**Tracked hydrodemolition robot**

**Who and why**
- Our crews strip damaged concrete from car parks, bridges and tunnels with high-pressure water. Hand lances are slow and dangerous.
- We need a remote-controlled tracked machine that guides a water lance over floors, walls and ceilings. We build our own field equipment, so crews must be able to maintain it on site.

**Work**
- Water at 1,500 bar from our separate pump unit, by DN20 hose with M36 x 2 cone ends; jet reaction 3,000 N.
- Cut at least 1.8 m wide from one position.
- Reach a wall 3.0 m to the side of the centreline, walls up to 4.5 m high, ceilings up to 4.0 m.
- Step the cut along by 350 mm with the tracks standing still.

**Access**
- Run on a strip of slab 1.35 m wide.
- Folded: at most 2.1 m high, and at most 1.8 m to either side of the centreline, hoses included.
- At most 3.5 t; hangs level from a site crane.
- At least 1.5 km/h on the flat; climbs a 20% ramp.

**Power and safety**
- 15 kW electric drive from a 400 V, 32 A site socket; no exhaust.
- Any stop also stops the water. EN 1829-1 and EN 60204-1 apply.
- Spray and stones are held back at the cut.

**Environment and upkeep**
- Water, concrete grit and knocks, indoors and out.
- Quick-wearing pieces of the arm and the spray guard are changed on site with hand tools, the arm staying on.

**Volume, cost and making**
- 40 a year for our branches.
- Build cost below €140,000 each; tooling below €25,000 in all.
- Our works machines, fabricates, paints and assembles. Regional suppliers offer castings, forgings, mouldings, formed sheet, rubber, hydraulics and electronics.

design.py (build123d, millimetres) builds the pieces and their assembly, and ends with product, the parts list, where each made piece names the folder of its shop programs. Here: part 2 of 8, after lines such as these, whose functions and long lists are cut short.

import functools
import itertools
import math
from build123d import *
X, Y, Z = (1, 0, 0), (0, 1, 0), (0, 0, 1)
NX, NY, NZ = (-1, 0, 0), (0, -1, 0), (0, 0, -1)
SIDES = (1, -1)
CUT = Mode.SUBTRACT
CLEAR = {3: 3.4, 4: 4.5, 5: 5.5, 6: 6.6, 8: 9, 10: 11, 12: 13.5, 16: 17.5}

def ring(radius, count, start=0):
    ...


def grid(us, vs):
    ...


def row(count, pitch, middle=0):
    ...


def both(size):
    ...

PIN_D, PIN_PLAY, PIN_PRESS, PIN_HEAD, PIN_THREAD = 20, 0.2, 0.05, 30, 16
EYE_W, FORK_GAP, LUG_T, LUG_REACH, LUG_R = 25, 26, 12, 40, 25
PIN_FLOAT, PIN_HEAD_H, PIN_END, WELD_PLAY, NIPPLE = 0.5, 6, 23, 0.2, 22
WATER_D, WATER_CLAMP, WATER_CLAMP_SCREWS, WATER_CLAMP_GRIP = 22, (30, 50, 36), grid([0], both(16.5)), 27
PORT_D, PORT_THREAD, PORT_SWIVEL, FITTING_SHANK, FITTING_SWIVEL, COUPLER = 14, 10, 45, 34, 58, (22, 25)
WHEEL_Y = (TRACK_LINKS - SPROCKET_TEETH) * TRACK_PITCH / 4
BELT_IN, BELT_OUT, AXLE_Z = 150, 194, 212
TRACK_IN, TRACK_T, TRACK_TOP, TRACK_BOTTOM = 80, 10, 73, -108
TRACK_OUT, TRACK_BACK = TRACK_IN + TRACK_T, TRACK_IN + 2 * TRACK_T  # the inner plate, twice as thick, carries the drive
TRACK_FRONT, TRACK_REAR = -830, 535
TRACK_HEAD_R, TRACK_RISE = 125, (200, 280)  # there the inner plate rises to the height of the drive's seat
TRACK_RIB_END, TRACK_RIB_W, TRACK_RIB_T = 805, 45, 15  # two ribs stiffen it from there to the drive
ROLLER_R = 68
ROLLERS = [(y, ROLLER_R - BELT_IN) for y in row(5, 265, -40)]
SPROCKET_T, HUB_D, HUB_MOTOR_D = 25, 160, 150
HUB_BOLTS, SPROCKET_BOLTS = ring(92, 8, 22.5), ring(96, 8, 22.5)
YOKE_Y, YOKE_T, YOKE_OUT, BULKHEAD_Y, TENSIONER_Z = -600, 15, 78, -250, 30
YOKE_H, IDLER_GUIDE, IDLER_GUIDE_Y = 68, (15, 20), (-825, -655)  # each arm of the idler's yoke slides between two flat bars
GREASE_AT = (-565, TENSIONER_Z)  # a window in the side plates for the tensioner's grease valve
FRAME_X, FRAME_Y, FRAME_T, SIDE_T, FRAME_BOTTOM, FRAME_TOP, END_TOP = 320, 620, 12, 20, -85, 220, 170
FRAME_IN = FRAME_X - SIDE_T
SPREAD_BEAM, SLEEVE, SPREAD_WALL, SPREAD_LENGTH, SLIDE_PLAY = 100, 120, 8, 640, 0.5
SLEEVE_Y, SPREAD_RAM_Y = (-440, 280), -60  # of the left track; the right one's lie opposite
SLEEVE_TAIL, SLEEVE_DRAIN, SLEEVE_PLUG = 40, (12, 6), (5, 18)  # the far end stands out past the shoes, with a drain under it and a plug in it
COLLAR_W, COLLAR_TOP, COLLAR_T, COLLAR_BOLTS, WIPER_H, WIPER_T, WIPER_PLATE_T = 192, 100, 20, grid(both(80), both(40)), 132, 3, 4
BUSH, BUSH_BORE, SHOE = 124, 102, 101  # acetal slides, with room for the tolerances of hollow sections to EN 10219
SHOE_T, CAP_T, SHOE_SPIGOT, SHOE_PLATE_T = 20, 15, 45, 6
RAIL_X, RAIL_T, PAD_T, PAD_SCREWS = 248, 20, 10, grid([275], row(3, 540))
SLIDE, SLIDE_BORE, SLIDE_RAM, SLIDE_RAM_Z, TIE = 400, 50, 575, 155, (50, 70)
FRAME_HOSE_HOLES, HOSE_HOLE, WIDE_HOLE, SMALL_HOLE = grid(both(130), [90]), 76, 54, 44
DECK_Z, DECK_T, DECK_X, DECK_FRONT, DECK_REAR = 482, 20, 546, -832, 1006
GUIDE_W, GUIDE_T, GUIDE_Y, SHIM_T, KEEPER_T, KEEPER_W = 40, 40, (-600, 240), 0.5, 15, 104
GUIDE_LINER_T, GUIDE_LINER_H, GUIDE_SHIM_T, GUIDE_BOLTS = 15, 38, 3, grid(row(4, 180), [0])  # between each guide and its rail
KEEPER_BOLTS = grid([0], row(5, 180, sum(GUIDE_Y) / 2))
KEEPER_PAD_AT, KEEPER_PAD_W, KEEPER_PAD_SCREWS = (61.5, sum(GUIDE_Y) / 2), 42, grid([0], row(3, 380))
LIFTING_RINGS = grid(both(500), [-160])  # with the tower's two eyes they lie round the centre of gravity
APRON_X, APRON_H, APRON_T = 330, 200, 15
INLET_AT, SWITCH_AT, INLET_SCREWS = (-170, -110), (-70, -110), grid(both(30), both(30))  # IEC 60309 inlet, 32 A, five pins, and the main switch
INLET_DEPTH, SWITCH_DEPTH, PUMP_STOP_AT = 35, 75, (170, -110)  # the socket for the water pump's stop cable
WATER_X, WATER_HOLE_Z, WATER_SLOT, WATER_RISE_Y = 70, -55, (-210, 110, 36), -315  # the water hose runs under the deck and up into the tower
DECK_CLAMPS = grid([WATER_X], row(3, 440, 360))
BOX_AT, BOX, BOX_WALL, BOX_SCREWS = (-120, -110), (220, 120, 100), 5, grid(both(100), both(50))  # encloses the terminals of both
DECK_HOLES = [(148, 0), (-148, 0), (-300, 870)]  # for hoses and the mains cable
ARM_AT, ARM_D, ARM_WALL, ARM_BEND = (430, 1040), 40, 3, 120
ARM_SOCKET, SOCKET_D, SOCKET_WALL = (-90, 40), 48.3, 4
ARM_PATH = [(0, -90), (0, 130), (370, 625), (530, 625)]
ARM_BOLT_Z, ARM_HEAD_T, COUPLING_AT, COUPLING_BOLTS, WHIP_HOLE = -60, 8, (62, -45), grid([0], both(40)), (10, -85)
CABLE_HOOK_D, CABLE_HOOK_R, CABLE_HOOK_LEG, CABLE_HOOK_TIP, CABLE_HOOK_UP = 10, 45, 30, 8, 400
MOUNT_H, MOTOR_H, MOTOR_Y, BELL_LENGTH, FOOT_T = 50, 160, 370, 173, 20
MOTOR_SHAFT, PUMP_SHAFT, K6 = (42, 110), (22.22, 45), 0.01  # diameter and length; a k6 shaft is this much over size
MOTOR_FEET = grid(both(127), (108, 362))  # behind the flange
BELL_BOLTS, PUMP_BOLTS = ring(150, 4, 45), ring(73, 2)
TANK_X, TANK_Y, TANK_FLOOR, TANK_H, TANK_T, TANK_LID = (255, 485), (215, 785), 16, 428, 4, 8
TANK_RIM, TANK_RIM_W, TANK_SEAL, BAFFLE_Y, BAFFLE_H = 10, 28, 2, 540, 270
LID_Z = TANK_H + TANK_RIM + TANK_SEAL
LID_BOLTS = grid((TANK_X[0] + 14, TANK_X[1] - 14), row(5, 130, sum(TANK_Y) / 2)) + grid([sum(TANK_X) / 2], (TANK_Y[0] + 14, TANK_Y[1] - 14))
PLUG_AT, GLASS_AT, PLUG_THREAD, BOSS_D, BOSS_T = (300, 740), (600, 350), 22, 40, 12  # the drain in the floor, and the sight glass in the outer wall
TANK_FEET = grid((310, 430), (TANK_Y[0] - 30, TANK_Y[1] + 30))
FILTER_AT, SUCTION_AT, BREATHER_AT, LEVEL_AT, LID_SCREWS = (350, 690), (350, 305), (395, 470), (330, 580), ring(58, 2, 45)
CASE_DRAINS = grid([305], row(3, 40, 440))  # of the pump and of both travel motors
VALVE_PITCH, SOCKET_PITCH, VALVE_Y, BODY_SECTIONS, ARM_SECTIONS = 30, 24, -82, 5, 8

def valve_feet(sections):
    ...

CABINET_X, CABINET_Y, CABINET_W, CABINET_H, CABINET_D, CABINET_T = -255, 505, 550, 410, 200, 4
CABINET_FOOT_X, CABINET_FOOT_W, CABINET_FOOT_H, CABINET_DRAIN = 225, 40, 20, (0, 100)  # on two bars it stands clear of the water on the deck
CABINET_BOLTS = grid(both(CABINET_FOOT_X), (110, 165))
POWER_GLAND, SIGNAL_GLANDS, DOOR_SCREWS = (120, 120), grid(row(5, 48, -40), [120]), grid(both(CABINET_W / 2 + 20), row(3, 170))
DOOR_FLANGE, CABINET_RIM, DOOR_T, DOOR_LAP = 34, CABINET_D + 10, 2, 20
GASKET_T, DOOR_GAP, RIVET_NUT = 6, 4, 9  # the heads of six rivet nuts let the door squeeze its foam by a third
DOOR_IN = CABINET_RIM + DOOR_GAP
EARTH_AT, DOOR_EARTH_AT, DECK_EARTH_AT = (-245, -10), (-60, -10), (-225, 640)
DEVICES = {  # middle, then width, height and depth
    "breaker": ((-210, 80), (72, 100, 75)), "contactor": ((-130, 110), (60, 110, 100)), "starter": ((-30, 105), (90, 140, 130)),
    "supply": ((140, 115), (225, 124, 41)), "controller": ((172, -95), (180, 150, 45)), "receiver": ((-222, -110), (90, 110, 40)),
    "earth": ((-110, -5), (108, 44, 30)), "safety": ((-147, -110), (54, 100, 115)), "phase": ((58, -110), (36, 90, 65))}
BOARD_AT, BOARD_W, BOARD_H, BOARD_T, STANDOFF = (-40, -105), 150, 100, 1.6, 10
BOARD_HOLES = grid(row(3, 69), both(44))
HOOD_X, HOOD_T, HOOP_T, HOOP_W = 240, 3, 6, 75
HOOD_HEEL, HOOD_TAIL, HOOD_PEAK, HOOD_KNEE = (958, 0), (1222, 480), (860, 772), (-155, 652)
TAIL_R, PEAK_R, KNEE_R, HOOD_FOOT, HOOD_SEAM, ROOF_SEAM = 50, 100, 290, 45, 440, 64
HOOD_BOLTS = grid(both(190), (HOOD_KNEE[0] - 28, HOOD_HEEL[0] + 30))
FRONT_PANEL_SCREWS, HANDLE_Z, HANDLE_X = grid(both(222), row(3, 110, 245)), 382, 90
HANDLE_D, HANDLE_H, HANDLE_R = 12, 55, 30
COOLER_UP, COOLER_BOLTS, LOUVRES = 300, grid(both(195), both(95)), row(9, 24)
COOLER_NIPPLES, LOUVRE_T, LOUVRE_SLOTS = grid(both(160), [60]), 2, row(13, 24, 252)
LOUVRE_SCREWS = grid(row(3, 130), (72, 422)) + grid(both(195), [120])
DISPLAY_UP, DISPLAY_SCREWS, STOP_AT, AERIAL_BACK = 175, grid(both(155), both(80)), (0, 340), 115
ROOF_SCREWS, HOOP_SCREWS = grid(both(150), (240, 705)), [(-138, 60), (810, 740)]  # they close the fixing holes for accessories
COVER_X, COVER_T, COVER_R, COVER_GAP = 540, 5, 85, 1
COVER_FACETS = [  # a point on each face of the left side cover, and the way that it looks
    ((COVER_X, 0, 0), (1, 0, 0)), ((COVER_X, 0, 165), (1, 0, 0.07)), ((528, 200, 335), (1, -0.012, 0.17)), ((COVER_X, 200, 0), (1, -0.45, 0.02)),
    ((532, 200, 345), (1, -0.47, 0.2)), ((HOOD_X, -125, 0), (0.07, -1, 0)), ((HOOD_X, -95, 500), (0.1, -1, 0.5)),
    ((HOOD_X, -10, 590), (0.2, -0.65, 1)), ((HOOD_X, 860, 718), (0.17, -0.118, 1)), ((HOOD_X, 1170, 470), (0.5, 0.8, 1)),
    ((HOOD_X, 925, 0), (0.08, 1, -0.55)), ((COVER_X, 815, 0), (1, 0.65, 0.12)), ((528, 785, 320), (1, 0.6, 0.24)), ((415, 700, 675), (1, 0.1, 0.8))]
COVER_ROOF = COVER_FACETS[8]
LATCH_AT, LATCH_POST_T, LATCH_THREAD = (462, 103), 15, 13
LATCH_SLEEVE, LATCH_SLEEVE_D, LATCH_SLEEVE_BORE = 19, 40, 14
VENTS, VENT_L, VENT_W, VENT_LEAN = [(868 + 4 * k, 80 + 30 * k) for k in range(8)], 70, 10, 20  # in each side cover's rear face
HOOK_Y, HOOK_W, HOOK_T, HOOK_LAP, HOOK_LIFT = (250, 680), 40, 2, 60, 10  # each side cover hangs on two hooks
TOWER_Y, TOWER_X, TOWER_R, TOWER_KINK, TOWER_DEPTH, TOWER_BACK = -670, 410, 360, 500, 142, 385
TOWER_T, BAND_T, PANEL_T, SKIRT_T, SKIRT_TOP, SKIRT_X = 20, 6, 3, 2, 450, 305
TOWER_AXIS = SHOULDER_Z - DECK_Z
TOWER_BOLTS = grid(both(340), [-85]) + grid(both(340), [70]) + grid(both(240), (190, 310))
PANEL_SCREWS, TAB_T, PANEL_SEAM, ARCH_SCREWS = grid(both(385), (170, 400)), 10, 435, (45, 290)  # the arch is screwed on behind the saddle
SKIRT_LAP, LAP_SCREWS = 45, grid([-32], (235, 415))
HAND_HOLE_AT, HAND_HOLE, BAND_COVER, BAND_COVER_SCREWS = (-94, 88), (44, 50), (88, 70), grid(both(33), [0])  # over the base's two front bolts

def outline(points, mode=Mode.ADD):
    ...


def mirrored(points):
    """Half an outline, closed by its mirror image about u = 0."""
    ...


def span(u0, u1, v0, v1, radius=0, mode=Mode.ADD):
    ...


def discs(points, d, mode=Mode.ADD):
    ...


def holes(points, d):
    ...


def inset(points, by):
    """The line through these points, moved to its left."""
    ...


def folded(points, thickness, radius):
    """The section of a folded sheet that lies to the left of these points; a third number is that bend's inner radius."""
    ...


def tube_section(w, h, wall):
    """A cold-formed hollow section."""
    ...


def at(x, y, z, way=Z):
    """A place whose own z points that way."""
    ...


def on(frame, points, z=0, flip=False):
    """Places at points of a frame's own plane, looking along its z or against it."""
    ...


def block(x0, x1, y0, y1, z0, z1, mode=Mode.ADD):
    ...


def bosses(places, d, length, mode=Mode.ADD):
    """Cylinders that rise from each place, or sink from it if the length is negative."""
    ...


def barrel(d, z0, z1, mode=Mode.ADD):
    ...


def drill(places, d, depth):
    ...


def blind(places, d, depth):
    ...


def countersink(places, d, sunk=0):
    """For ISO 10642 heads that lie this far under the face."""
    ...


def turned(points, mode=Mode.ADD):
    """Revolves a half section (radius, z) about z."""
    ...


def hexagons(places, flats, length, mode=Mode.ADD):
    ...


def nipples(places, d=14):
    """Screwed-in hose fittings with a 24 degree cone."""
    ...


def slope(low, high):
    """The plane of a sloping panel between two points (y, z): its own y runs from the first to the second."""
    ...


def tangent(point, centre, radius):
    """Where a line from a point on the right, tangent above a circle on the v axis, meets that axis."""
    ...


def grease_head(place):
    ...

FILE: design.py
def wheel_axle(r, half):
    with BuildPart() as part:
        barrel(2 * r, -half, half)
        barrel(2 * r + 10, -10, 10)
        drill([at(0, 0, half), at(0, 0, -half, NZ)], 16, 30)
    return part.part


def wheel_shell(r, rim):
    """A sealed wheel on its axle; rim is half of its section, from the middle outward."""
    half = rim + [(r + 0.05, rim[-1][1]), (r + 0.05, 10.05), (r + 5.05, 10.05)]
    with BuildPart() as part:
        turned(half + [(u, -v) for u, v in reversed(half)])
    return part.part


@functools.cache
def make_roller_axle():
    return wheel_axle(15, TRACK_IN)


@functools.cache
def make_roller():
    return wheel_shell(15, [(34, 36), (ROLLER_R, 46), (ROLLER_R, TRACK_IN - 4)])


@functools.cache
def make_idler_axle():
    return wheel_axle(20, YOKE_OUT - YOKE_T)


@functools.cache
def make_idler():
    return wheel_shell(20, [(BELT_IN, 13), (122, 15), (122, 38), (108, 38), (102, 10), (50, 10), (44, 60)])


@functools.cache
def make_tensioner():
    """A grease cylinder inside its recoil spring."""
    length = BULKHEAD_Y - YOKE_Y - YOKE_T
    coils = [p for z in row(8, 26, 130) for p in ((20, z - 9), (36, z - 5), (36, z + 5), (20, z + 9))]
    with BuildPart() as part:
        turned([(0, 0), (34, 0), (34, 24), (20, 24), *coils, (20, 236), (34, 236), (34, 250), (26, 250), (26, length), (0, length)])
        drill([at(0, 0, length), at(0, 0, 0, NZ)], 16, 26)
        grease_head(at(33.5, 0, 14, X))
    return part.part


def track_plate():
    outline([(TRACK_FRONT, -70, 20), (TRACK_FRONT + 60, TRACK_BOTTOM), (TRACK_REAR, TRACK_BOTTOM, 10), (TRACK_REAR, TRACK_TOP), (TRACK_FRONT, TRACK_TOP, 20)])
    span(TRACK_FRONT - 20, -WHEEL_Y + 60, -16, 16, 15, CUT)  # the idler's screw heads run free in it
    with Locations(GREASE_AT):
        RectangleRounded(56, 36, 17, mode=CUT)
    holes(ROLLERS, CLEAR[16])


@functools.cache
def make_track_outer_plate():
    with BuildPart() as part:
        with BuildSketch(Plane.YZ):
            track_plate()
        extrude(amount=TRACK_T)
    return part.part


@functools.cache
def make_track_inner_plate():
    start, full = TRACK_RISE
    with BuildPart() as part:
        with BuildSketch(Plane.YZ):
            outline([(start, TRACK_BOTTOM), (full, -TRACK_HEAD_R), (WHEEL_Y, -TRACK_HEAD_R), (WHEEL_Y, TRACK_HEAD_R), (full, TRACK_HEAD_R), (start, TRACK_TOP)])
            track_plate()
            with Locations((WHEEL_Y, 0)):
                Circle(TRACK_HEAD_R)
                holes([(0, 0)], HUB_MOTOR_D + 0.5)
                holes(HUB_BOLTS, CLEAR[12])
        extrude(amount=TRACK_BACK - TRACK_IN)
    return part.part


@functools.cache
def make_track_rib():
    """With the inner plate, two of them make a channel that carries the drive's 20 kN."""
    start = TRACK_RISE[1]
    with BuildPart() as part:
        with BuildSketch():
            outline([(0, start), (8, start), (TRACK_RIB_W, start + 160), (TRACK_RIB_W, TRACK_RIB_END - 60), (15, TRACK_RIB_END), (0, TRACK_RIB_END)])
        extrude(amount=TRACK_RIB_T / 2, both=True)
    return part.part


@functools.cache
def make_track_top_plate():
    """The left one, cut back where the inner plate rises past it; the right one is turned over."""
    with BuildPart() as part:
        with BuildSketch():
            span(-TRACK_OUT, TRACK_OUT, YOKE_Y - 10, TRACK_REAR, 5)
            span(-TRACK_BACK, -TRACK_IN, TRACK_RISE[0], WHEEL_Y, mode=CUT)
        extrude(amount=TRACK_T / 2, both=True)
    return part.part


@functools.cache
def make_track_bulkhead():
    with BuildPart() as part:
        with BuildSketch(Plane.XZ):
            span(-TRACK_IN, TRACK_IN, -8, TRACK_TOP)
            holes([(0, TENSIONER_Z)], CLEAR[16])
        extrude(amount=-YOKE_T)
    return part.part


@functools.cache
def make_yoke_plate():
    with BuildPart() as part:
        with BuildSketch(Plane.XZ):
            outline(mirrored([(YOKE_OUT, TENSIONER_Z - 35), (YOKE_OUT, YOKE_H / 2), (YOKE_OUT - YOKE_T - 3, YOKE_H / 2), (35, TENSIONER_Z + 35)]))
            holes([(0, TENSIONER_Z)], CLEAR[16])
        extrude(amount=-YOKE_T)
    return part.part


@functools.cache
def make_yoke_arm():
    with BuildPart() as part:
        with BuildSketch(Plane.YZ):
            outline([(-WHEEL_Y - 36, -YOKE_H / 2, 8), (-WHEEL_Y + 64, -YOKE_H / 2), (YOKE_Y, TENSIONER_Z - 35), (YOKE_Y, YOKE_H / 2), (-WHEEL_Y - 36, YOKE_H / 2, 8)])
            holes([(-WHEEL_Y, 0)], CLEAR[16])
        extrude(amount=YOKE_T)
    return part.part


@functools.cache
def make_idler_guide():
    with BuildPart() as part:
        block(*both(IDLER_GUIDE[0] / 2), *IDLER_GUIDE_Y, *both(IDLER_GUIDE[1] / 2))
    return part.part


@functools.cache
def make_spread_beam():
    with BuildPart() as part:
        with BuildSketch():
            tube_section(SPREAD_BEAM, SPREAD_BEAM, SPREAD_WALL)
        extrude(amount=SPREAD_LENGTH)
    return part.part


@functools.cache
def make_beam_cap():
    with BuildPart() as part:
        with BuildSketch():
            RectangleRounded(SPREAD_BEAM - 10, SPREAD_BEAM - 10, 12)
            holes([(0, 0)], SHOE_SPIGOT + WELD_PLAY)
        extrude(amount=CAP_T)
    return part.part


@functools.cache
def make_shoe_spigot():
    """Welded through the cap; it carries the shoes' load, and its thread vents the beam."""
    with BuildPart() as part:
        barrel(SHOE_SPIGOT, -CAP_T, 2 * SHOE_T)
        barrel(16, -CAP_T, 2 * SHOE_T, CUT)
    return part.part


@functools.cache
def make_beam_shoe():
    """Two run dry in each sleeve, notched for its seam; at full spread they bear 35 kN, 14 MPa."""
    with BuildPart() as part:
        with BuildSketch():
            RectangleRounded(SHOE, SHOE, 12)
            with PolarLocations(SHOE / 2, 4):
                Rectangle(6, 16, mode=CUT)
            holes([(0, 0)], SHOE_SPIGOT + 0.3)
        extrude(amount=SHOE_T)
    return part.part


@functools.cache
def make_shoe_plate():
    with BuildPart() as part:
        barrel(80, 0, SHOE_PLATE_T)
        barrel(CLEAR[16], 0, SHOE_PLATE_T, CUT)
    return part.part


# ---- Centre frame ----

@functools.cache
def make_frame_side():
    """The left one; the right one is turned end for end."""
    with BuildPart() as part:
        with BuildSketch(Plane.YZ.offset(FRAME_IN)):
            span(-FRAME_Y, FRAME_Y, FRAME_BOTTOM, FRAME_TOP)
            with Locations(*[(side * y, 0) for y in SLEEVE_Y for side in SIDES]):
                RectangleRounded(SLEEVE + WELD_PLAY, SLEEVE + WELD_PLAY, 2 * SPREAD_WALL, mode=CUT)
            span(SPREAD_RAM_Y - 55, SPREAD_RAM_Y + 55, -45, 80, 12, CUT)
            span(SPREAD_RAM_Y - 122, SPREAD_RAM_Y, -22, 22, 12, CUT)  # lets the rod's pin be drawn with the track closed in
        extrude(amount=SIDE_T)
    return part.part


@functools.cache
def make_frame_end():
    with BuildPart() as part:
        with BuildSketch(Plane.XZ.offset(FRAME_Y - FRAME_T)):
            span(-FRAME_IN, FRAME_IN, FRAME_BOTTOM, END_TOP)
            span(-40, 40, SLIDE_RAM_Z - 35, FRAME_TOP, 12, CUT)  # the deck's lugs pass here as it is slid on
            holes(FRAME_HOSE_HOLES, HOSE_HOLE)
        extrude(amount=FRAME_T)
    return part.part


def make_frame_tie():
    """Carries the slide cylinder's 35 kN to both sides, at 180 MPa."""
    with BuildPart() as part:
        block(*both(FRAME_IN), -TIE[0], 0, *both(TIE[1] / 2))
    return part.part


@functools.cache
def make_sleeve():
    with BuildPart() as part:
        with BuildSketch(Plane.XY.offset(FRAME_X)):
            tube_section(SLEEVE, SLEEVE, SPREAD_WALL)
        extrude(amount=-2 * FRAME_X - SLEEVE_TAIL)
        drill([at(0, -SLEEVE / 2, -FRAME_X - SLEEVE_DRAIN[0], NY)], SLEEVE_DRAIN[1], SPREAD_WALL)
    return part.part


@functools.cache
def make_sleeve_plug():
    """Its ribbed skirt is pressed into the sleeve's end, at z = 0."""
    (head, skirt), bore = SLEEVE_PLUG, SLEEVE - 2 * SPREAD_WALL
    with BuildPart() as part:
        with BuildSketch():
            RectangleRounded(SLEEVE, SLEEVE, 2 * SPREAD_WALL)
        extrude(amount=head)
        with BuildSketch():
            RectangleRounded(bore + 0.08, bore + 0.08, SPREAD_WALL + 0.04)
            RectangleRounded(bore - 8, bore - 8, SPREAD_WALL - 4, mode=CUT)
        extrude(amount=-skirt)
    return part.part


@functools.cache
def make_guide_collar():
    """Two are welded over the mouth of each sleeve and take the bushes' load into the frame."""
    with BuildPart() as part:
        with BuildSketch():
            span(*both(COLLAR_W / 2), FRAME_BOTTOM, COLLAR_TOP, 12)
            RectangleRounded(BUSH, BUSH, 8, mode=CUT)
            holes(COLLAR_BOLTS, 8)
        extrude(amount=COLLAR_T)
    return part.part


@functools.cache
def make_guide_bush():
    """Two lie between the sleeve's end and the wiper; at full spread they bear 55 kN, 20 MPa."""
    with BuildPart() as part:
        with BuildSketch():
            RectangleRounded(BUSH - 0.3, BUSH - 0.3, 8)
            RectangleRounded(BUSH_BORE, BUSH_BORE, 14, mode=CUT)
        extrude(amount=COLLAR_T)
    return part.part


def wiper_frame(window, thickness):
    with BuildPart() as part:
        with BuildSketch():
            RectangleRounded(COLLAR_W, WIPER_H, 12)
            RectangleRounded(window, window, 2 * SPREAD_WALL, mode=CUT)
            holes(COLLAR_BOLTS, CLEAR[8])
        extrude(amount=thickness)
    return part.part


@functools.cache
def make_beam_wiper():
    return wiper_frame(SPREAD_BEAM - 1, WIPER_T)


@functools.cache
def make_wiper_plate():
    return wiper_frame(SPREAD_BEAM + 8, WIPER_PLATE_T)


@functools.cache
def make_slide_rail():
    with BuildPart() as part:
        with BuildSketch():
            span(RAIL_X, FRAME_X, -FRAME_Y, FRAME_Y)
            holes(PAD_SCREWS, 8)
        extrude(amount=RAIL_T)
    return part.part


@functools.cache
def make_slide_pad():
    with BuildPart() as part:
        with BuildSketch():
            span(RAIL_X + 2, FRAME_X, -FRAME_Y, FRAME_Y, 6)
        extrude(amount=PAD_T)
        countersink(on(Pos(), PAD_SCREWS, PAD_T), 8, 1)
    return part.part


# ---- Deck ----

GUIDE_FACE = at(GUIDE_W / 2, sum(GUIDE_Y) / 2, -GUIDE_T / 2, X)


def make_deck():
    with BuildPart() as part:
        with BuildSketch():
            outline(mirrored([(DECK_X, DECK_FRONT, 90), (DECK_X, DECK_REAR, 100)]))
            span(ARM_AT[0] - 50, ARM_AT[0] + 50, DECK_REAR - 60, ARM_AT[1] + 50, 45)
            holes([ARM_AT], SOCKET_D + WELD_PLAY)
            holes(DECK_HOLES, HOSE_HOLE)
            holes([PLUG_AT], SMALL_HOLE)
            holes([(x, y + TOWER_Y) for x, y in TOWER_BOLTS] + LIFTING_RINGS, 16)
            holes([(x, y + MOTOR_Y) for x, y in MOTOR_FEET], 12)
            holes(TANK_FEET, 10)
            holes([DECK_EARTH_AT], 5)
            holes([(x, y + VALVE_Y) for x, y in valve_feet(BODY_SECTIONS)] + HOOD_BOLTS, 8)
            holes([(CABINET_X - z, CABINET_Y - x) for x, z in CABINET_BOLTS], 8)
            holes([(x + v, y) for x, y in DECK_CLAMPS for _, v in WATER_CLAMP_SCREWS], 6)
            with Locations((WATER_X, WATER_SLOT[0])):
                SlotOverall(*WATER_SLOT[1:], rotation=90, mode=CUT)
        extrude(amount=-DECK_T)
    return part.part


@functools.cache
def make_deck_guide():
    with BuildPart() as part:
        block(-GUIDE_W / 2, GUIDE_W / 2, *GUIDE_Y, -GUIDE_T, 0)
        drill(on(Pos(), KEEPER_BOLTS), 16, GUIDE_T)
        drill(on(GUIDE_FACE, GUIDE_BOLTS), CLEAR[6], GUIDE_W)
    return part.part


def guide_strip(thickness, hole):
    with BuildPart() as part:
        with BuildSketch():
            RectangleRounded(GUIDE_Y[1] - GUIDE_Y[0], GUIDE_LINER_H, 3)
            holes(GUIDE_BOLTS, hole)
        extrude(amount=thickness)
    return part.part


@functools.cache
def make_guide_shim():
    """Chosen from 0.5 to 6 thick for half a millimetre of play, which takes up both weldments' tolerances and the liner's wear."""
    return guide_strip(GUIDE_SHIM_T, CLEAR[6])


@functools.cache
def make_guide_liner():
    """Runs on the rail's edge; unbolted, it is drawn out to the front with its shim."""
    return guide_strip(GUIDE_LINER_T, 6)


@functools.cache
def make_keeper_shim():
    with BuildPart() as part:
        with BuildSketch():
            span(-GUIDE_W / 2, GUIDE_W / 2, *GUIDE_Y, 2)
            holes(KEEPER_BOLTS, CLEAR[16])
        extrude(amount=-SHIM_T)
    return part.part


@functools.cache
def make_keeper():
    with BuildPart() as part:
        with BuildSketch():
            span(-GUIDE_W / 2 - 8, KEEPER_W - GUIDE_W / 2, *GUIDE_Y, 8)
            holes(KEEPER_BOLTS, CLEAR[16])
            with Locations(KEEPER_PAD_AT):
                holes(KEEPER_PAD_SCREWS, 8)
        extrude(amount=KEEPER_T / 2, both=True)
    return part.part


@functools.cache
def make_keeper_pad():
    """Runs under the rail, and lifts against it when the arm is out to the other side."""
    with BuildPart() as part:
        with BuildSketch():
            RectangleRounded(KEEPER_PAD_W, GUIDE_Y[1] - GUIDE_Y[0], 8)
        extrude(amount=PAD_T)
        countersink(on(Pos(), KEEPER_PAD_SCREWS, PAD_T), 8, 1)
    return part.part


@functools.cache
def make_lifting_ring():
    """A swivelling load ring, its link folded flat toward the front."""
    with BuildPart() as part:
        turned([(0, -DECK_T + 1), (8, -DECK_T + 1), (8, 0), (22, 0), (22, 18, 4), (0, 18)])
        with Locations((0, -34, 9)):
            Torus(26, 6)
        hexagons([Pos(0, 0, 10)], 12, 8, CUT)
    return part.part


@functools.cache
def make_deck_lug():
    drop = AXLE_Z + SLIDE_RAM_Z - DECK_Z
    with BuildPart() as part:
        with BuildSketch(Plane.YZ):
            outline(mirrored([(70, -DECK_T), (LUG_R, drop - LUG_R, 20)]))
            holes([(0, drop)], PIN_D)
        extrude(amount=LUG_T)
    return part.part


def make_apron():
    with BuildPart() as part:
        with BuildSketch(Plane.XZ.offset(-DECK_REAR)):
            outline(mirrored([(APRON_X, -DECK_T), (APRON_X, -DECK_T - APRON_H, 30)]))
            with Locations(INLET_AT, SWITCH_AT, PUMP_STOP_AT):
                holes([(0, 0)], 56)
                holes(INLET_SCREWS, 5)
            holes([(WATER_X, WATER_HOLE_Z)], SMALL_HOLE)
            with Locations(BOX_AT):
                holes(BOX_SCREWS, CLEAR[5])
        extrude(amount=APRON_T)
    return part.part


def make_tow_eye():
    with BuildPart() as part:
        with BuildSketch():
            outline([(-100, 0), (100, 0), (0, 115, 45)])
            holes([(0, 42)], 45)
        extrude(amount=15)
    return part.part


@functools.cache
def make_latch_post():
    with BuildPart() as part:
        with BuildSketch(Plane.YZ):
            outline(mirrored([(50, 0), (30, LATCH_AT[1] + 35, 20)]))
            holes([(0, LATCH_AT[1])], 12)
        extrude(amount=LATCH_POST_T / 2, both=True)
    return part.part


def make_arm_socket():
    with BuildPart() as part:
        barrel(SOCKET_D, *ARM_SOCKET)
        barrel(SOCKET_D - 2 * SOCKET_WALL, *ARM_SOCKET, CUT)
        drill([at(ARM_D, 0, ARM_BOLT_Z, X)], CLEAR[10], 2 * ARM_D)
    return part.part


def make_hose_arm():
    """Keeps the water hose and the mains cable off the tracks."""
    with BuildPart() as part:
        with BuildLine(Plane.YZ):
            FilletPolyline(*ARM_PATH, radius=ARM_BEND)
        with BuildSketch(Plane.XY.offset(ARM_PATH[0][1])):
            Circle(ARM_D / 2)
            Circle(ARM_D / 2 - ARM_WALL, mode=CUT)
        sweep()
        drill([at(ARM_D, 0, ARM_BOLT_Z, X)], CLEAR[10], 2 * ARM_D)
    return part.part


def make_cable_hook():
    """Carries the trailing mains cable, so that it doesn't hang on its plug."""
    with BuildPart() as part:
        with BuildLine(Plane.XZ):
            Line((-CABLE_HOOK_R, 0), (-CABLE_HOOK_R, CABLE_HOOK_LEG))
            ThreePointArc((-CABLE_HOOK_R, CABLE_HOOK_LEG), (0, CABLE_HOOK_LEG + CABLE_HOOK_R), (CABLE_HOOK_R, CABLE_HOOK_LEG))
            Line((CABLE_HOOK_R, CABLE_HOOK_LEG), (CABLE_HOOK_R, CABLE_HOOK_LEG - CABLE_HOOK_TIP))
        with BuildSketch():
            discs([(-CABLE_HOOK_R, 0)], CABLE_HOOK_D)
        sweep()
    return part.part


def make_arm_head():
    with BuildPart() as part:
        with BuildSketch():
            outline([(100, 30, 15), (100, -110, 15), (-55, -110, 15), (-100, -40, 15), (-100, 30, 15)])
            holes([WHIP_HOLE], 16)
            with Locations(COUPLING_AT):
                holes(COUPLING_BOLTS, 8)
                holes([(0, 0)], 40)
        extrude(amount=ARM_HEAD_T)
    return part.part


def make_water_coupling():
    """A flanged bulkhead for DN20 hose, with M36 x 2 cone ends."""
    with BuildPart() as part:
        with BuildSketch():
            RectangleRounded(50, 108, 12)
            holes(COUPLING_BOLTS, CLEAR[8])
        extrude(amount=12)
        hexagons([Pos(0, 0, 12)], 41, 16)
        barrel(36, -35, 55)
        barrel(19, -35, 55, CUT)
    return part.part


def apron_flange(depth):
    """A sealing flange, and a body with its terminals that reaches through the apron."""
    with BuildSketch() as flange:
        RectangleRounded(76, 76, 6)
        holes(INLET_SCREWS, CLEAR[5])
    extrude(flange.sketch, 6)
    barrel(52, -depth, 0)


def make_mains_inlet():
    with BuildPart() as part:
        apron_flange(INLET_DEPTH)
        barrel(66, 6, 62)
        barrel(58, 16, 62, CUT)
        bosses(on(Pos(), ring(15, 5, 90), 16), 6, 36)
    return part.part


def make_pump_stop_socket():
    """Its back is potted round the cable."""
    with BuildPart() as part:
        apron_flange(INLET_DEPTH)
        barrel(50, 6, 44)
        drill(on(Pos(), ring(12, 4, 45), 44), 5, 20)
    return part.part


def make_main_switch():
    with BuildPart() as part:
        apron_flange(SWITCH_DEPTH)
        barrel(62, 6, 22)
        barrel(54.2, 10, 22, CUT)
        barrel(8.1, -20, 10, CUT)
    return part.part


def make_switch_handle():
    """A padlock through its grip holds it at off."""
    with BuildPart() as part:
        barrel(8, -19, 10)
        barrel(54, 10, 22)
        block(-7, 7, -26, 26, 22, 42)
        drill([at(7, 16, 31, X)], 8, 14)
    return part.part


BOX_GLAND = at(-BOX[0] / 2, -15, 70, NX)


def make_inlet_box():
    """Its gasketed rim lies on the apron's back, at z = 0."""
    w, h, depth = BOX
    with BuildPart() as part:
        with BuildSketch():
            RectangleRounded(w, h, 10)
        extrude(amount=depth)
        with BuildSketch():
            RectangleRounded(w - 2 * BOX_WALL, h - 2 * BOX_WALL, 10 - BOX_WALL)
            holes(BOX_SCREWS, 16)
        extrude(amount=depth - BOX_WALL, mode=CUT)
        drill(on(Pos(), BOX_SCREWS, flip=True), 5, 18)
        drill([BOX_GLAND], 25, BOX_WALL)
    return part.part


# ---- Power unit and hydraulics ----

@functools.cache
def make_motor_mount():
    with BuildPart() as part:
        barrel(75, 0, MOUNT_H)
        barrel(12, -DECK_T + 2, 0)
        drill([at(0, 0, MOUNT_H)], 12, 17)
    return part.part


def make_pump_motor():
    """Flange at z = 0, shaft toward +z, feet toward -y."""
    with BuildPart() as part:
        turned([(0, 0), (115, 0), (115, 5), (125, 5), (125, 0), (175, 0), (175, -16), (110, -16), (128, -60), (128, -400), (152, -400), (152, -505), (130, -530), (0, -530)])
        with BuildSketch(Plane.XY.offset(-70)):
            with PolarLocations(138, 24):
                Rectangle(28, 6)
            span(-150, 150, -170, -60, mode=CUT)
        extrude(amount=-330)
        for side in SIDES:
            block(side * 60, side * 152, -MOTOR_H, FOOT_T - MOTOR_H, -80, -390)
            block(side * 60, side * 85, -MOTOR_H, -90, -80, -390)
        block(-75, 75, 120, 225, -90, -240)  # terminal box
        bosses([at(-75, 185, -165, NX)], 36, 25)
        drill([at(x, FOOT_T - MOTOR_H, -y, Y) for x, y in MOTOR_FEET], 14.5, FOOT_T)
        drill(on(Pos(), BELL_BOLTS), 18.5, 16)
        barrel(151, -371, -89, CUT)
        barrel(45.1, -431, 0, CUT)
    return part.part


def make_pump_motor_rotor():
    with BuildPart() as part:
        barrel(150, -370.9, -89.1)
        barrel(45, -430, 0)
        barrel(MOTOR_SHAFT[0] + K6, 0, MOTOR_SHAFT[1])
        block(-6, 6, 15, 24, 20, MOTOR_SHAFT[1])  # key
    return part.part


def make_shaft_coupling():
    """A keyed jaw coupling with its elastic spider and set screws."""
    start, middle, end = MOTOR_SHAFT[1] - 55, BELL_LENGTH - PUMP_SHAFT[1], BELL_LENGTH - 9
    with BuildPart() as part:
        turned([(0, start), (40, start), (40, start + 40), (47, start + 40), (47, middle + 2), (36, middle + 2), (36, end), (0, end)])
        barrel(MOTOR_SHAFT[0], start, MOTOR_SHAFT[1], CUT)
        block(-6, 6, 15, 24.3, start, MOTOR_SHAFT[1], CUT)
        barrel(PUMP_SHAFT[0], middle, end, CUT)
        block(-3.175, 3.175, 8, 14.3, middle, end, CUT)
    return part.part


def make_bell_housing():
    with BuildPart() as part:
        turned([(125.05, 0), (175, 0), (175, 22), (122, 22), (95, BELL_LENGTH), (50.8, BELL_LENGTH), (50.8, BELL_LENGTH - 20), (86, BELL_LENGTH - 20), (110, 6), (125.05, 6)])
        drill(on(Pos(), BELL_BOLTS, 22), CLEAR[16], 22)
        drill(on(Pos(), PUMP_BOLTS, BELL_LENGTH), 12, 20)
    return part.part


PUMP_SENSE, PUMP_DRAIN = at(0, 105, 60, Y), at(56, 25, 50, X)


def make_pump():
    """A load-sensing piston pump; SAE B pilot of 101.6."""
    with BuildPart() as part:
        with BuildSketch():
            SlotCenterToCenter(146, 34)
            Circle(62)
            holes(PUMP_BOLTS, 14.3)
        extrude(amount=14)
        barrel(101.5, -8, 0)
        with BuildSketch(Plane.XY.offset(14)):
            RectangleRounded(112, 130, 30)
        extrude(amount=150)
        block(-30, 30, 60, 105, 30, 90)  # compensator
        nipples([at(56, 0, 125, X)], 30)
        nipples([at(0, 65, 135, Y)], 20)
        nipples([PUMP_SENSE, PUMP_DRAIN], 12)
        barrel(PUMP_SHAFT[0] + 0.1, -8, 40, CUT)
        barrel(84.2, 39.9, 120.1, CUT)
    return part.part


def make_pump_rotor():
    with BuildPart() as part:
        barrel(84, 40, 120)
        drill(on(Pos(), ring(29, 9), 120), 16, 60)
        barrel(PUMP_SHAFT[0] + K6, -PUMP_SHAFT[1], 40)
        block(-3.175, 3.175, 8, 14, -PUMP_SHAFT[1], -15)  # quarter-inch key
    return part.part


def side_ports(frame, sections, out=0):
    return [frame * at(side * (sections * VALVE_PITCH / 2 + 26 + out), 0, 55, (side, 0, 0)) for side in SIDES]


def sense_ports(frame, sections, out=0):
    return [frame * at(x, -45 - out, 50, NY) for x in both((sections - 1) * VALVE_PITCH / 2)]


def valve_sockets(frame, sections, out=14):
    return on(frame, grid(row(sections * VALVE_PITCH // SOCKET_PITCH, SOCKET_PITCH), [109]), 70 + out)


def work_ports(frame, sections, out=NIPPLE):
    """A and B of each section."""
    return [on(frame, grid([x], both(22)), 85 + out) for x in row(sections, VALVE_PITCH)]


def dump_socket(frame, sections, out=14):
    return frame * at(-sections * VALVE_PITCH / 2 - out, 109, 50, NX)


def valve_bank(sections, feeds_on=False):
    """Proportional sections between an inlet with the dump valve and an end plate; a CAN module with M12 sockets drives the coils."""
    half = sections * VALVE_PITCH / 2
    with BuildPart() as part:
        block(-half - 26, half + 26, -45, 45, 0, 14)
        for x in row(sections, VALVE_PITCH):
            block(x - VALVE_PITCH / 2 + 0.5, x + VALVE_PITCH / 2 - 0.5, -45, 45, 14, 85)
        for side in SIDES:
            block(side * half, side * (half + 26), -20, 20, 14, 85)
        bosses([at(x, 45, 50, Y) for x in row(sections, VALVE_PITCH)], 27, 55)  # coils
        block(-half, half, 100, 118, 30, 70)
        bosses(valve_sockets(Pos(), sections, 0), 14, 14)
        if feeds_on:
            nipples(side_ports(Pos(), sections), 16)
            bosses([dump_socket(Pos(), sections, 0)], 14, 14)
        nipples([p for pair in work_ports(Pos(), sections, 0) for p in pair], PORT_D)
        nipples(on(Pos(), grid(both(half + 13), [0]), 85), 16)
        nipples(sense_ports(Pos(), sections)[:1 + feeds_on], 12)
        drill(on(Pos(), valve_feet(sections), 14), CLEAR[8], 14)
    return part.part


TANK_BOSSES = [at(*PLUG_AT, TANK_FLOOR, NZ), at(TANK_X[1], *GLASS_AT, X)]


def make_tank_shell():
    with BuildPart() as part:
        with BuildSketch(Plane.XZ.offset(-TANK_Y[0] - TANK_T)):
            folded([(TANK_X[0] + TANK_T, TANK_FLOOR), (TANK_X[1], TANK_FLOOR), (TANK_X[1], TANK_H)], TANK_T, 5)
        extrude(amount=TANK_Y[0] - TANK_Y[1] + 2 * TANK_T)
        drill(TANK_BOSSES, PLUG_THREAD + 2, TANK_T)
    return part.part


def make_tank_side():
    with BuildPart() as part:
        with BuildSketch(Plane.YZ.offset(TANK_X[0])):
            span(TANK_Y[0] + TANK_T, TANK_Y[1] - TANK_T, TANK_FLOOR, TANK_H)
        extrude(amount=TANK_T)
    return part.part


@functools.cache
def make_tank_end():
    """With the foot folded outward."""
    half = (TANK_X[1] - TANK_X[0]) / 2
    with BuildPart() as part:
        with BuildSketch(Plane.YZ):
            folded([(-48, 0), (TANK_T, 0), (TANK_T, TANK_H)], TANK_T, 5)
        extrude(amount=half, both=True)
        drill([at(x - TANK_X[0] - half, y - TANK_Y[0], TANK_T) for x, y in TANK_FEET if y < TANK_Y[0]], CLEAR[10], TANK_T)
    return part.part


def make_tank_baffle():
    """Between return and suction; its cut corners let the tank run empty."""
    (x0, x1), floor = (TANK_X[0] + TANK_T, TANK_X[1] - TANK_T), TANK_FLOOR + TANK_T
    with BuildPart() as part:
        with BuildSketch(Plane.XZ.offset(-BAFFLE_Y)):
            outline([(x0 + 40, floor), (x1 - 40, floor), (x1, floor + 40), (x1, BAFFLE_H), (x0, BAFFLE_H), (x0, floor + 40)])
        extrude(amount=TANK_T)
    return part.part

def tank_frame(z, thickness, bolt_d):
    (x0, x1), (y0, y1) = TANK_X, TANK_Y
    with BuildPart() as part:
        with BuildSketch(Plane.XY.offset(z)):
            span(x0, x1, y0, y1, 3)
            span(x0 + TANK_RIM_W, x1 - TANK_RIM_W, y0 + TANK_RIM_W, y1 - TANK_RIM_W, 10, CUT)
            holes(LID_BOLTS, bolt_d)
        extrude(amount=thickness)
    return part.part


def make_tank_rim():
    return tank_frame(TANK_H, TANK_RIM, 8)


def make_tank_gasket():
    return tank_frame(TANK_H + TANK_RIM, TANK_SEAL, CLEAR[8])


def make_tank_lid():
    with BuildPart() as part:
        with BuildSketch(Plane.XY.offset(LID_Z)):
            span(*TANK_X, *TANK_Y, 3)
            holes(LID_BOLTS, CLEAR[8])
            with Locations(FILTER_AT, SUCTION_AT, BREATHER_AT):
                holes([(0, 0)], 84)
                holes(LID_SCREWS, 8)
            holes([LEVEL_AT, *CASE_DRAINS], 16)
        extrude(amount=TANK_LID)
    return part.part


@functools.cache
def make_tank_boss():
    with BuildPart() as part:
        barrel(BOSS_D, 0, BOSS_T)
        barrel(PLUG_THREAD, 0, BOSS_T, CUT)
    return part.part


def make_drain_plug():
    with BuildPart() as part:
        barrel(27, 0, 4)
        barrel(PLUG_THREAD, -14, 0)
        hexagons([Pos(0, 0, -3.5)], 10, 7.5, CUT)
    return part.part


def make_sight_glass():
    with BuildPart() as part:
        hexagons([Pos()], 27, 8)
        barrel(PLUG_THREAD, -10, 0)
        barrel(18, 6, 8, CUT)
    return part.part


def tank_port(side, out=0):
    return at(*(Vector(side) * (42 + out) + (0, 0, 34)), side)


def lid_flange():
    with BuildSketch() as flange:
        Circle(52)
        SlotCenterToCenter(116, 30, rotation=45)
        holes(LID_SCREWS, CLEAR[8])
    extrude(flange.sketch, 10)


def tank_insert(depth, port, side):
    """A head with a side port, flanged on the lid, over an element that hangs in the oil."""
    with BuildPart() as part:
        lid_flange()
        turned([(0, -depth), (40, -depth), (40, 0), (44, 0), (44, 52), (36, 60), (0, 60)])
        nipples([tank_port(side)], port)
    return part.part


def make_breather():
    """A filler neck over a strainer basket; the cap holds the air filter."""
    with BuildPart() as part:
        lid_flange()
        turned([(0, -80), (30, -80), (30, 22), (40, 22), (40, 56, 8), (0, 56)])
    return part.part


def make_level_switch():
    with BuildPart() as part:
        nipples([Pos()], 17)
        barrel(16, -12, 0)
        barrel(12, -260, 0)
    return part.part


def make_oil_cooler():
    """Core, fan ring and fan motor; z points into the hood."""
    with BuildPart() as part:
        block(-210, 210, -110, 110, 0, 50)
        with Locations(*grid([0], LOUVRES)):
            Box(350, 12, 120, mode=CUT)
        turned([(100, 50), (106, 50), (106, 90), (100, 90)])
        barrel(80, 50, 105)
        with BuildSketch(Plane.XY.offset(60)):
            with PolarLocations(68, 7):
                Rectangle(68, 30)
        extrude(amount=4)
        nipples(on(Pos(), COOLER_NIPPLES, 50), 18)
        drill(on(Pos(), COOLER_BOLTS, flip=True), 8, 16)
    return part.part


# ---- Control cabinet ----

def device_screws(name):
    (x, y), (_, height, _) = DEVICES[name]
    return grid([x], (y - height / 2 - 8, y + height / 2 + 8))


def make_cabinet_body():
    h, w = CABINET_H / 2, CABINET_W / 2 - CABINET_T
    with BuildPart() as part:
        with BuildSketch(Plane.YZ):
            folded([(-h, CABINET_RIM), (-h, 0), (h, 0), (h, CABINET_RIM)], CABINET_T, 5)
        extrude(amount=w, both=True)
        drill(on(Pos(), [p for name in DEVICES for p in device_screws(name)], CABINET_T), 4, CABINET_T)
        drill([at(*EARTH_AT, CABINET_T)], CLEAR[5], CABINET_T)
        drill(on(Pos(*BOARD_AT), BOARD_HOLES, CABINET_T), 3, CABINET_T)
        drill([at(x, -h, z, NY) for x, z in CABINET_BOLTS], CLEAR[8], CABINET_T)
        drill([at(CABINET_DRAIN[0], -h, CABINET_DRAIN[1], NY)], 12, CABINET_T)
    return part.part


@functools.cache
def make_cabinet_foot():
    """Welded all round under the floor, which lies on y = 0."""
    with BuildPart() as part:
        block(*both(CABINET_FOOT_W / 2), -CABINET_FOOT_H, 0, 10, CABINET_D - 15)
        drill([at(0, 0, z, Y) for x, z in CABINET_BOLTS if x > 0], CLEAR[8], CABINET_FOOT_H)
    return part.part


def make_cabinet_drain():
    with BuildPart() as part:
        hexagons([Pos()], 17, 8)
        barrel(12, -6, 0)
        barrel(5, -6, 2, CUT)
    return part.part


@functools.cache
def make_cabinet_end():
    """With a flange for the door; the weld fills the corners beside its bend."""
    w, flange = CABINET_W / 2, CABINET_RIM - CABINET_T
    with BuildPart() as part:
        with BuildSketch(Plane.XZ):
            folded([(w, 0), (w, flange), (w + DOOR_FLANGE, flange)], CABINET_T, 5)
        extrude(amount=CABINET_H / 2, both=True)
        drill([at(w, *POWER_GLAND, X)], 25, CABINET_T)
        drill([at(w, y, z, X) for y, z in SIGNAL_GLANDS], 16, CABINET_T)
        drill(on(Pos(), [p for p in DOOR_SCREWS if p[0] > 0], flange + CABINET_T), RIVET_NUT, CABINET_T)
    return part.part


def make_cabinet_door():
    """Its folded top and bottom edges lap the body, and keep it straight against the foam."""
    h, face, lap = CABINET_H / 2 + 6, DOOR_IN + DOOR_T, CABINET_RIM - DOOR_LAP
    with BuildPart() as part:
        with BuildSketch(Plane.YZ):
            folded([(h, lap), (h, face), (-h, face), (-h, lap)], DOOR_T, 2)
        extrude(amount=CABINET_W / 2 + DOOR_FLANGE, both=True)
        drill(on(Pos(), DOOR_SCREWS, face), CLEAR[6], DOOR_T)
        drill([at(*DOOR_EARTH_AT, face)], CLEAR[5], DOOR_T)
    return part.part


@functools.cache
def make_door_spacer():
    """A rivet nut, set in the cabinet's flange."""
    with BuildPart() as part:
        barrel(12, 0, DOOR_GAP)
        barrel(RIVET_NUT + 0.1, -12, 0)
        barrel(6, -12, DOOR_GAP, CUT)
    return part.part


def make_door_gasket():
    """Foam strip on the door, inside its screws, at its free thickness."""
    w, h = CABINET_W / 2, CABINET_H / 2
    with BuildPart() as part:
        with BuildSketch(Plane.XY.offset(DOOR_IN)):
            span(*both(w + 14), *both(h + 1))
            span(*both(w + 2), *both(h - 11), mode=CUT)
        extrude(amount=-GASKET_T)
    return part.part


@functools.cache
def make_gland(thread, bore):
    r = thread / 2
    with BuildPart() as part:
        hexagons([Pos()], thread + 7, 8)
        turned([(0, -8), (r, -8), (r, 0), (r + 2.5, 0), (r + 2.5, 23), (r - 0.5, 26), (0, 26)])
        barrel(bore, -8, 26, CUT)
    return part.part


@functools.cache
def make_earth_lug():
    """A ring terminal; its barrel takes the wire from +x."""
    with BuildPart() as part:
        barrel(10, 0, 1)
        block(0, 12, -2.5, 2.5, 0, 1)
        bosses([at(10, 0, 3.5, X)], 7, 10)
        barrel(5.3, 0, 1, CUT)
    return part.part


def device(name):
    """A housed electrical unit with two screw lugs and a row of terminals along each end."""
    w, h, d = DEVICES[name][1]
    with BuildPart() as part:
        block(-w / 2, w / 2, -h / 2, h / 2, 0, 0.7 * d)
        block(-w / 2, w / 2, -h / 2 + 18, h / 2 - 18, 0, d)
        block(-12, 12, -h / 2 - 16, h / 2 + 16, 0, 4)
        drill(on(Pos(), grid(row(int(w // 18), 16), both(h / 2 - 9)), 0.7 * d), 7, 6)
        drill(on(Pos(), grid([0], both(h / 2 + 8)), 4), CLEAR[4], 4)
    return part.part


def make_relay_board():
    with BuildPart() as part:
        with BuildSketch():
            Rectangle(BOARD_W, BOARD_H)
            holes(BOARD_HOLES, 3.2)
        extrude(amount=BOARD_T)
    return part.part


@functools.cache
def make_standoff():
    with BuildPart() as part:
        hexagons([Pos()], 5.5, STANDOFF)
        barrel(3, -6, 0)
        drill([at(0, 0, STANDOFF)], 3, 7)
    return part.part


# ---- Hood ----

REAR_SLOPE, TAIL_SLOPE, ROOF_SLOPE = slope(HOOD_HEEL, HOOD_TAIL), slope(HOOD_TAIL, HOOD_PEAK), slope(HOOD_PEAK, HOOD_KNEE)
HOOD_FRONT = Plane.XZ.offset(-HOOD_KNEE[0])
SEAM, TOP_SEAM = (tuple(plane.from_local_coords((0, up)))[1:] for plane, up in ((REAR_SLOPE, HOOD_SEAM), (ROOF_SLOPE, ROOF_SEAM)))
ROOF_UP = Vector(0, *COVER_ROOF[1][1:])
HOOKS = [Plane((0, y, COVER_ROOF[0][2] + ((COVER_ROOF[0][1] - y) * ROOF_UP.Y - COVER_T * Vector(COVER_ROOF[1]).length) / ROOF_UP.Z), x_dir=X, z_dir=ROOF_UP).location
         for y in HOOK_Y]  # level with the underside of the covers' roofs, where these meet the hoops
HOOD_LINE = [HOOD_HEEL, HOOD_TAIL, HOOD_PEAK, HOOD_KNEE, (HOOD_KNEE[0], 0)]


def make_hood_top():
    with BuildPart() as part:
        with BuildSketch(Plane.YZ):
            folded([TOP_SEAM, (*HOOD_KNEE, KNEE_R), (HOOD_KNEE[0], HOOD_T), (HOOD_KNEE[0] - HOOD_FOOT, HOOD_T)], HOOD_T, 4)
        extrude(amount=HOOD_X, both=True)
        with BuildSketch(HOOD_FRONT):
            span(-200, 200, 30, 345, 12)
            discs(FRONT_PANEL_SCREWS, CLEAR[6])
        with BuildSketch(ROOF_SLOPE):
            discs([(0, AERIAL_BACK)], 16.5)
            discs(ROOF_SCREWS, CLEAR[6])
        extrude(amount=-HOOD_T, mode=CUT)
        drill([at(x, y, HOOD_T) for x, y in HOOD_BOLTS if y < 0], CLEAR[8], HOOD_T)
    return part.part


def make_hood_tail():
    with BuildPart() as part:
        with BuildSketch(Plane.YZ):
            folded([SEAM, (*HOOD_TAIL, TAIL_R), (*HOOD_PEAK, PEAK_R), TOP_SEAM], HOOD_T, 4)
        extrude(amount=HOOD_X, both=True)
        with BuildSketch(TAIL_SLOPE):
            with Locations((0, DISPLAY_UP)):
                RectangleRounded(280, 150, 8)
                discs(DISPLAY_SCREWS, CLEAR[6])
            discs([STOP_AT], 22.3)
        extrude(amount=-HOOD_T, mode=CUT)
    return part.part


def make_hood_rear():
    with BuildPart() as part:
        with BuildSketch(Plane.YZ):
            foot = tuple(REAR_SLOPE.from_local_coords((0, HOOD_T / REAR_SLOPE.y_dir.Z)))[1:]
            folded([(HOOD_HEEL[0] + HOOD_FOOT, HOOD_T), foot, SEAM], HOOD_T, 4)
        extrude(amount=HOOD_X, both=True)
        with BuildSketch(REAR_SLOPE):
            span(-178, 178, LOUVRE_SLOTS[0] - 10, LOUVRE_SLOTS[-1] + 8, 8)
            discs(LOUVRE_SCREWS, CLEAR[6])
            with Locations((0, COOLER_UP)):
                discs(COOLER_BOLTS, CLEAR[8])
        extrude(amount=-HOOD_T, mode=CUT)
        drill([at(x, y, HOOD_T) for x, y in HOOD_BOLTS if y > 0], CLEAR[8], HOOD_T)
    return part.part


def make_louvre_panel():
    with BuildPart() as part:
        with BuildSketch():
            span(-222, 222, 55, HOOD_SEAM - 4, 10)
            holes(LOUVRE_SCREWS, CLEAR[6])
            with Locations((0, COOLER_UP)):
                holes(COOLER_BOLTS, CLEAR[8])
            with Locations(*grid([0], LOUVRE_SLOTS)):
                SlotOverall(350, 11, mode=CUT)
        extrude(amount=LOUVRE_T)
    return part.part


@functools.cache
def make_hood_hoop():
    radii = [TAIL_R, PEAK_R, KNEE_R]
    outer, inner = inset(HOOD_LINE, HOOD_T), inset(HOOD_LINE, HOOP_W)
    with BuildPart() as part:
        with BuildSketch(Plane.YZ):
            outline([outer[0], *[(*p, r) for p, r in zip(outer[1:], radii)], outer[-1],
                     inner[-1], *[(*p, max(r - HOOP_W, 20)) for p, r in zip(inner[-2:0:-1], radii[::-1])], inner[0]])
            span(-2 * HOOD_TAIL[0], 2 * HOOD_TAIL[0], -50, 45, mode=CUT)
            holes(HOOP_SCREWS, 6)
        extrude(amount=HOOP_T / 2, both=True)
        with Locations(*[hook * Pos(0, 0, HOOK_LIFT / 2) for hook in HOOKS]):
            Box(2 * HOOP_T, HOOK_W + 4, HOOK_LIFT + 2 * HOOK_T + 2, mode=CUT)
    return part.part


def make_hood_front_panel():
    with BuildPart() as part:
        with BuildSketch(HOOD_FRONT):
            span(-236, 236, 20, 368, 10)
            holes(FRONT_PANEL_SCREWS, CLEAR[6])
            with Locations(*grid([0], row(5, 26, 270))):
                SlotOverall(320, 10, mode=CUT)
            span(-192, 192, 0, 160, 15, CUT)  # hoses to the tower
        extrude(amount=2)
    return part.part


def make_hood_handle():
    with BuildPart() as part:
        with BuildLine(Plane.XZ):
            FilletPolyline((-HANDLE_X, 0), (-HANDLE_X, HANDLE_H), (HANDLE_X, HANDLE_H), (HANDLE_X, 0), radius=HANDLE_R)
        with BuildSketch():
            discs([(-HANDLE_X, 0)], HANDLE_D)
        sweep()
    return part.part


def make_display():
    with BuildPart() as part:
        with BuildSketch():
            RectangleRounded(340, 190, 12)
            holes(DISPLAY_SCREWS, CLEAR[6])
        extrude(amount=18)
        block(-135, 135, -70, 70, -45, 0)
        block(-95, 95, -62, 62, 15, 18, CUT)
        bosses(on(Pos(), grid(both(118), row(5, 26)), 18), 14, 2)
    return part.part


def make_stop_button():
    with BuildPart() as part:
        turned([(0, -13), (11, -13), (11, 0), (14.75, 0), (14.75, 11), (8, 11), (8, 20), (20, 20), (20, 39, 9), (0, 39)])
    return part.part


def make_stop_contacts():
    """The fixing ring with both contact blocks."""
    with BuildPart() as part:
        barrel(29, -13, 0)
        block(-10, 10, -19, 19, -45, -12)
        barrel(22, -11, 0, CUT)
    return part.part


def make_aerial():
    with BuildPart() as part:
        turned([(0, -15), (8, -15), (8, 0), (48, 0), (44, 10, 4), (0, 10)])
        bosses(on(Pos(), ring(22, 2), 10), 8, 2)
    return part.part


def cover_skin(depth):
    """The left side cover's body, this far under its surface; its rounded facets reach past both rims."""
    with BuildPart() as part:
        block(0, 2 * COVER_X, -2 * COVER_X, 3 * COVER_X, -2 * COVER_R, 2 * COVER_X)
        for point, way in COVER_FACETS:
            split(bisect_by=Plane(point, z_dir=way).offset(-COVER_R), keep=Keep.BOTTOM)
        offset(amount=COVER_R - depth, kind=Kind.ARC)
    return part.part


@functools.cache
def make_left_cover():
    with BuildPart() as part:
        add(cover_skin(0))
        add(cover_skin(COVER_T), mode=CUT)
        split(bisect_by=Plane.YZ.offset(HOOD_X + COVER_GAP))
        split(bisect_by=Plane.XY.offset(4))
        drill([at(COVER_X, *LATCH_AT, X)], CLEAR[12], COVER_T)
        with BuildSketch(Plane.YZ.offset(COVER_X)):
            with Locations(*VENTS):
                SlotOverall(VENT_L, VENT_W, rotation=VENT_LEAN)
        extrude(amount=HOOD_X - COVER_X, mode=CUT)
    return part.part


def make_right_cover():
    with BuildPart() as part:
        add(mirror(make_left_cover(), Plane.YZ, mode=Mode.PRIVATE))
    return part.part


@functools.cache
def make_cover_hook():
    """Bonded under a side cover's roof; it drops behind the hoop, whose face is x = 0."""
    fall, leg = COVER_ROOF[1][0] / ROOF_UP.length, -HOOP_T - 1 - HOOK_T
    with BuildPart() as part:
        with BuildSketch(Plane.XZ):
            folded([(HOOK_LAP, -HOOK_LAP * fall), (leg, -leg * fall), (leg, -HOOK_LIFT - HOOK_T)], HOOK_T, 2)
        extrude(amount=HOOK_W / 2, both=True)
    return part.part


@functools.cache
def make_cover_latch():
    """A captive screw latch with its grip sunk in a round dish; undone, it is the cover's handle."""
    waist = -COVER_T - LATCH_SLEEVE
    with BuildPart() as part:
        turned([(0, waist - LATCH_THREAD), (6, waist - LATCH_THREAD), (6, waist), (4.75, waist), (4.75, 0), (54, 0), (54, 5), (48, 10), (42, 10), (34, 3), (0, 3)])
        block(-5, 5, -30, 30, 3, 10)
    return part.part


@functools.cache
def make_latch_sleeve():
    """Bonded behind the cover at z = 0; the latch is screwed through its short thread and then stays in it"""
    with BuildPart() as part:
        barrel(LATCH_SLEEVE_D, 0, LATCH_SLEEVE)
        barrel(12, 0, LATCH_SLEEVE, CUT)
        blind([at(0, 0, LATCH_SLEEVE)], LATCH_SLEEVE_BORE, LATCH_THREAD + 1)
    return part.part


# ---- Tower ----

TOWER_APEX = tangent((TOWER_X, TOWER_KINK), TOWER_AXIS, TOWER_R)
TOWER_LINE = [(TOWER_X, TOWER_T), (TOWER_X, TOWER_KINK), (0, TOWER_APEX), (-TOWER_X, TOWER_KINK), (-TOWER_X, TOWER_T)]
TOWER_RADII = (60, TOWER_R - BAND_T, 60)
TOWER_LEAN = math.degrees(math.atan2(TOWER_X, TOWER_APEX - TOWER_KINK))
ARCH_TABS = [Pos(side * TOWER_X, TOWER_KINK) * Rot(0, 0, 90 - side * (90 - TOWER_LEAN)) * Pos(PANEL_SCREWS[-1][0] - TOWER_X, side * up) for side in SIDES for up in ARCH_SCREWS]


def tower_outline(depth):
    line = inset(TOWER_LINE, depth)
    outline([line[0], *[(*p, r + BAND_T - depth) for p, r in zip(line[1:], TOWER_RADII)], line[-1]])


def lap_screws(x):
    return [at(side * x, y, z, (side, 0, 0)) for side in SIDES for y, z in LAP_SCREWS]


def hand_holes(x):
    return [at(side * x, *HAND_HOLE_AT, (side, 0, 0)) for side in SIDES]
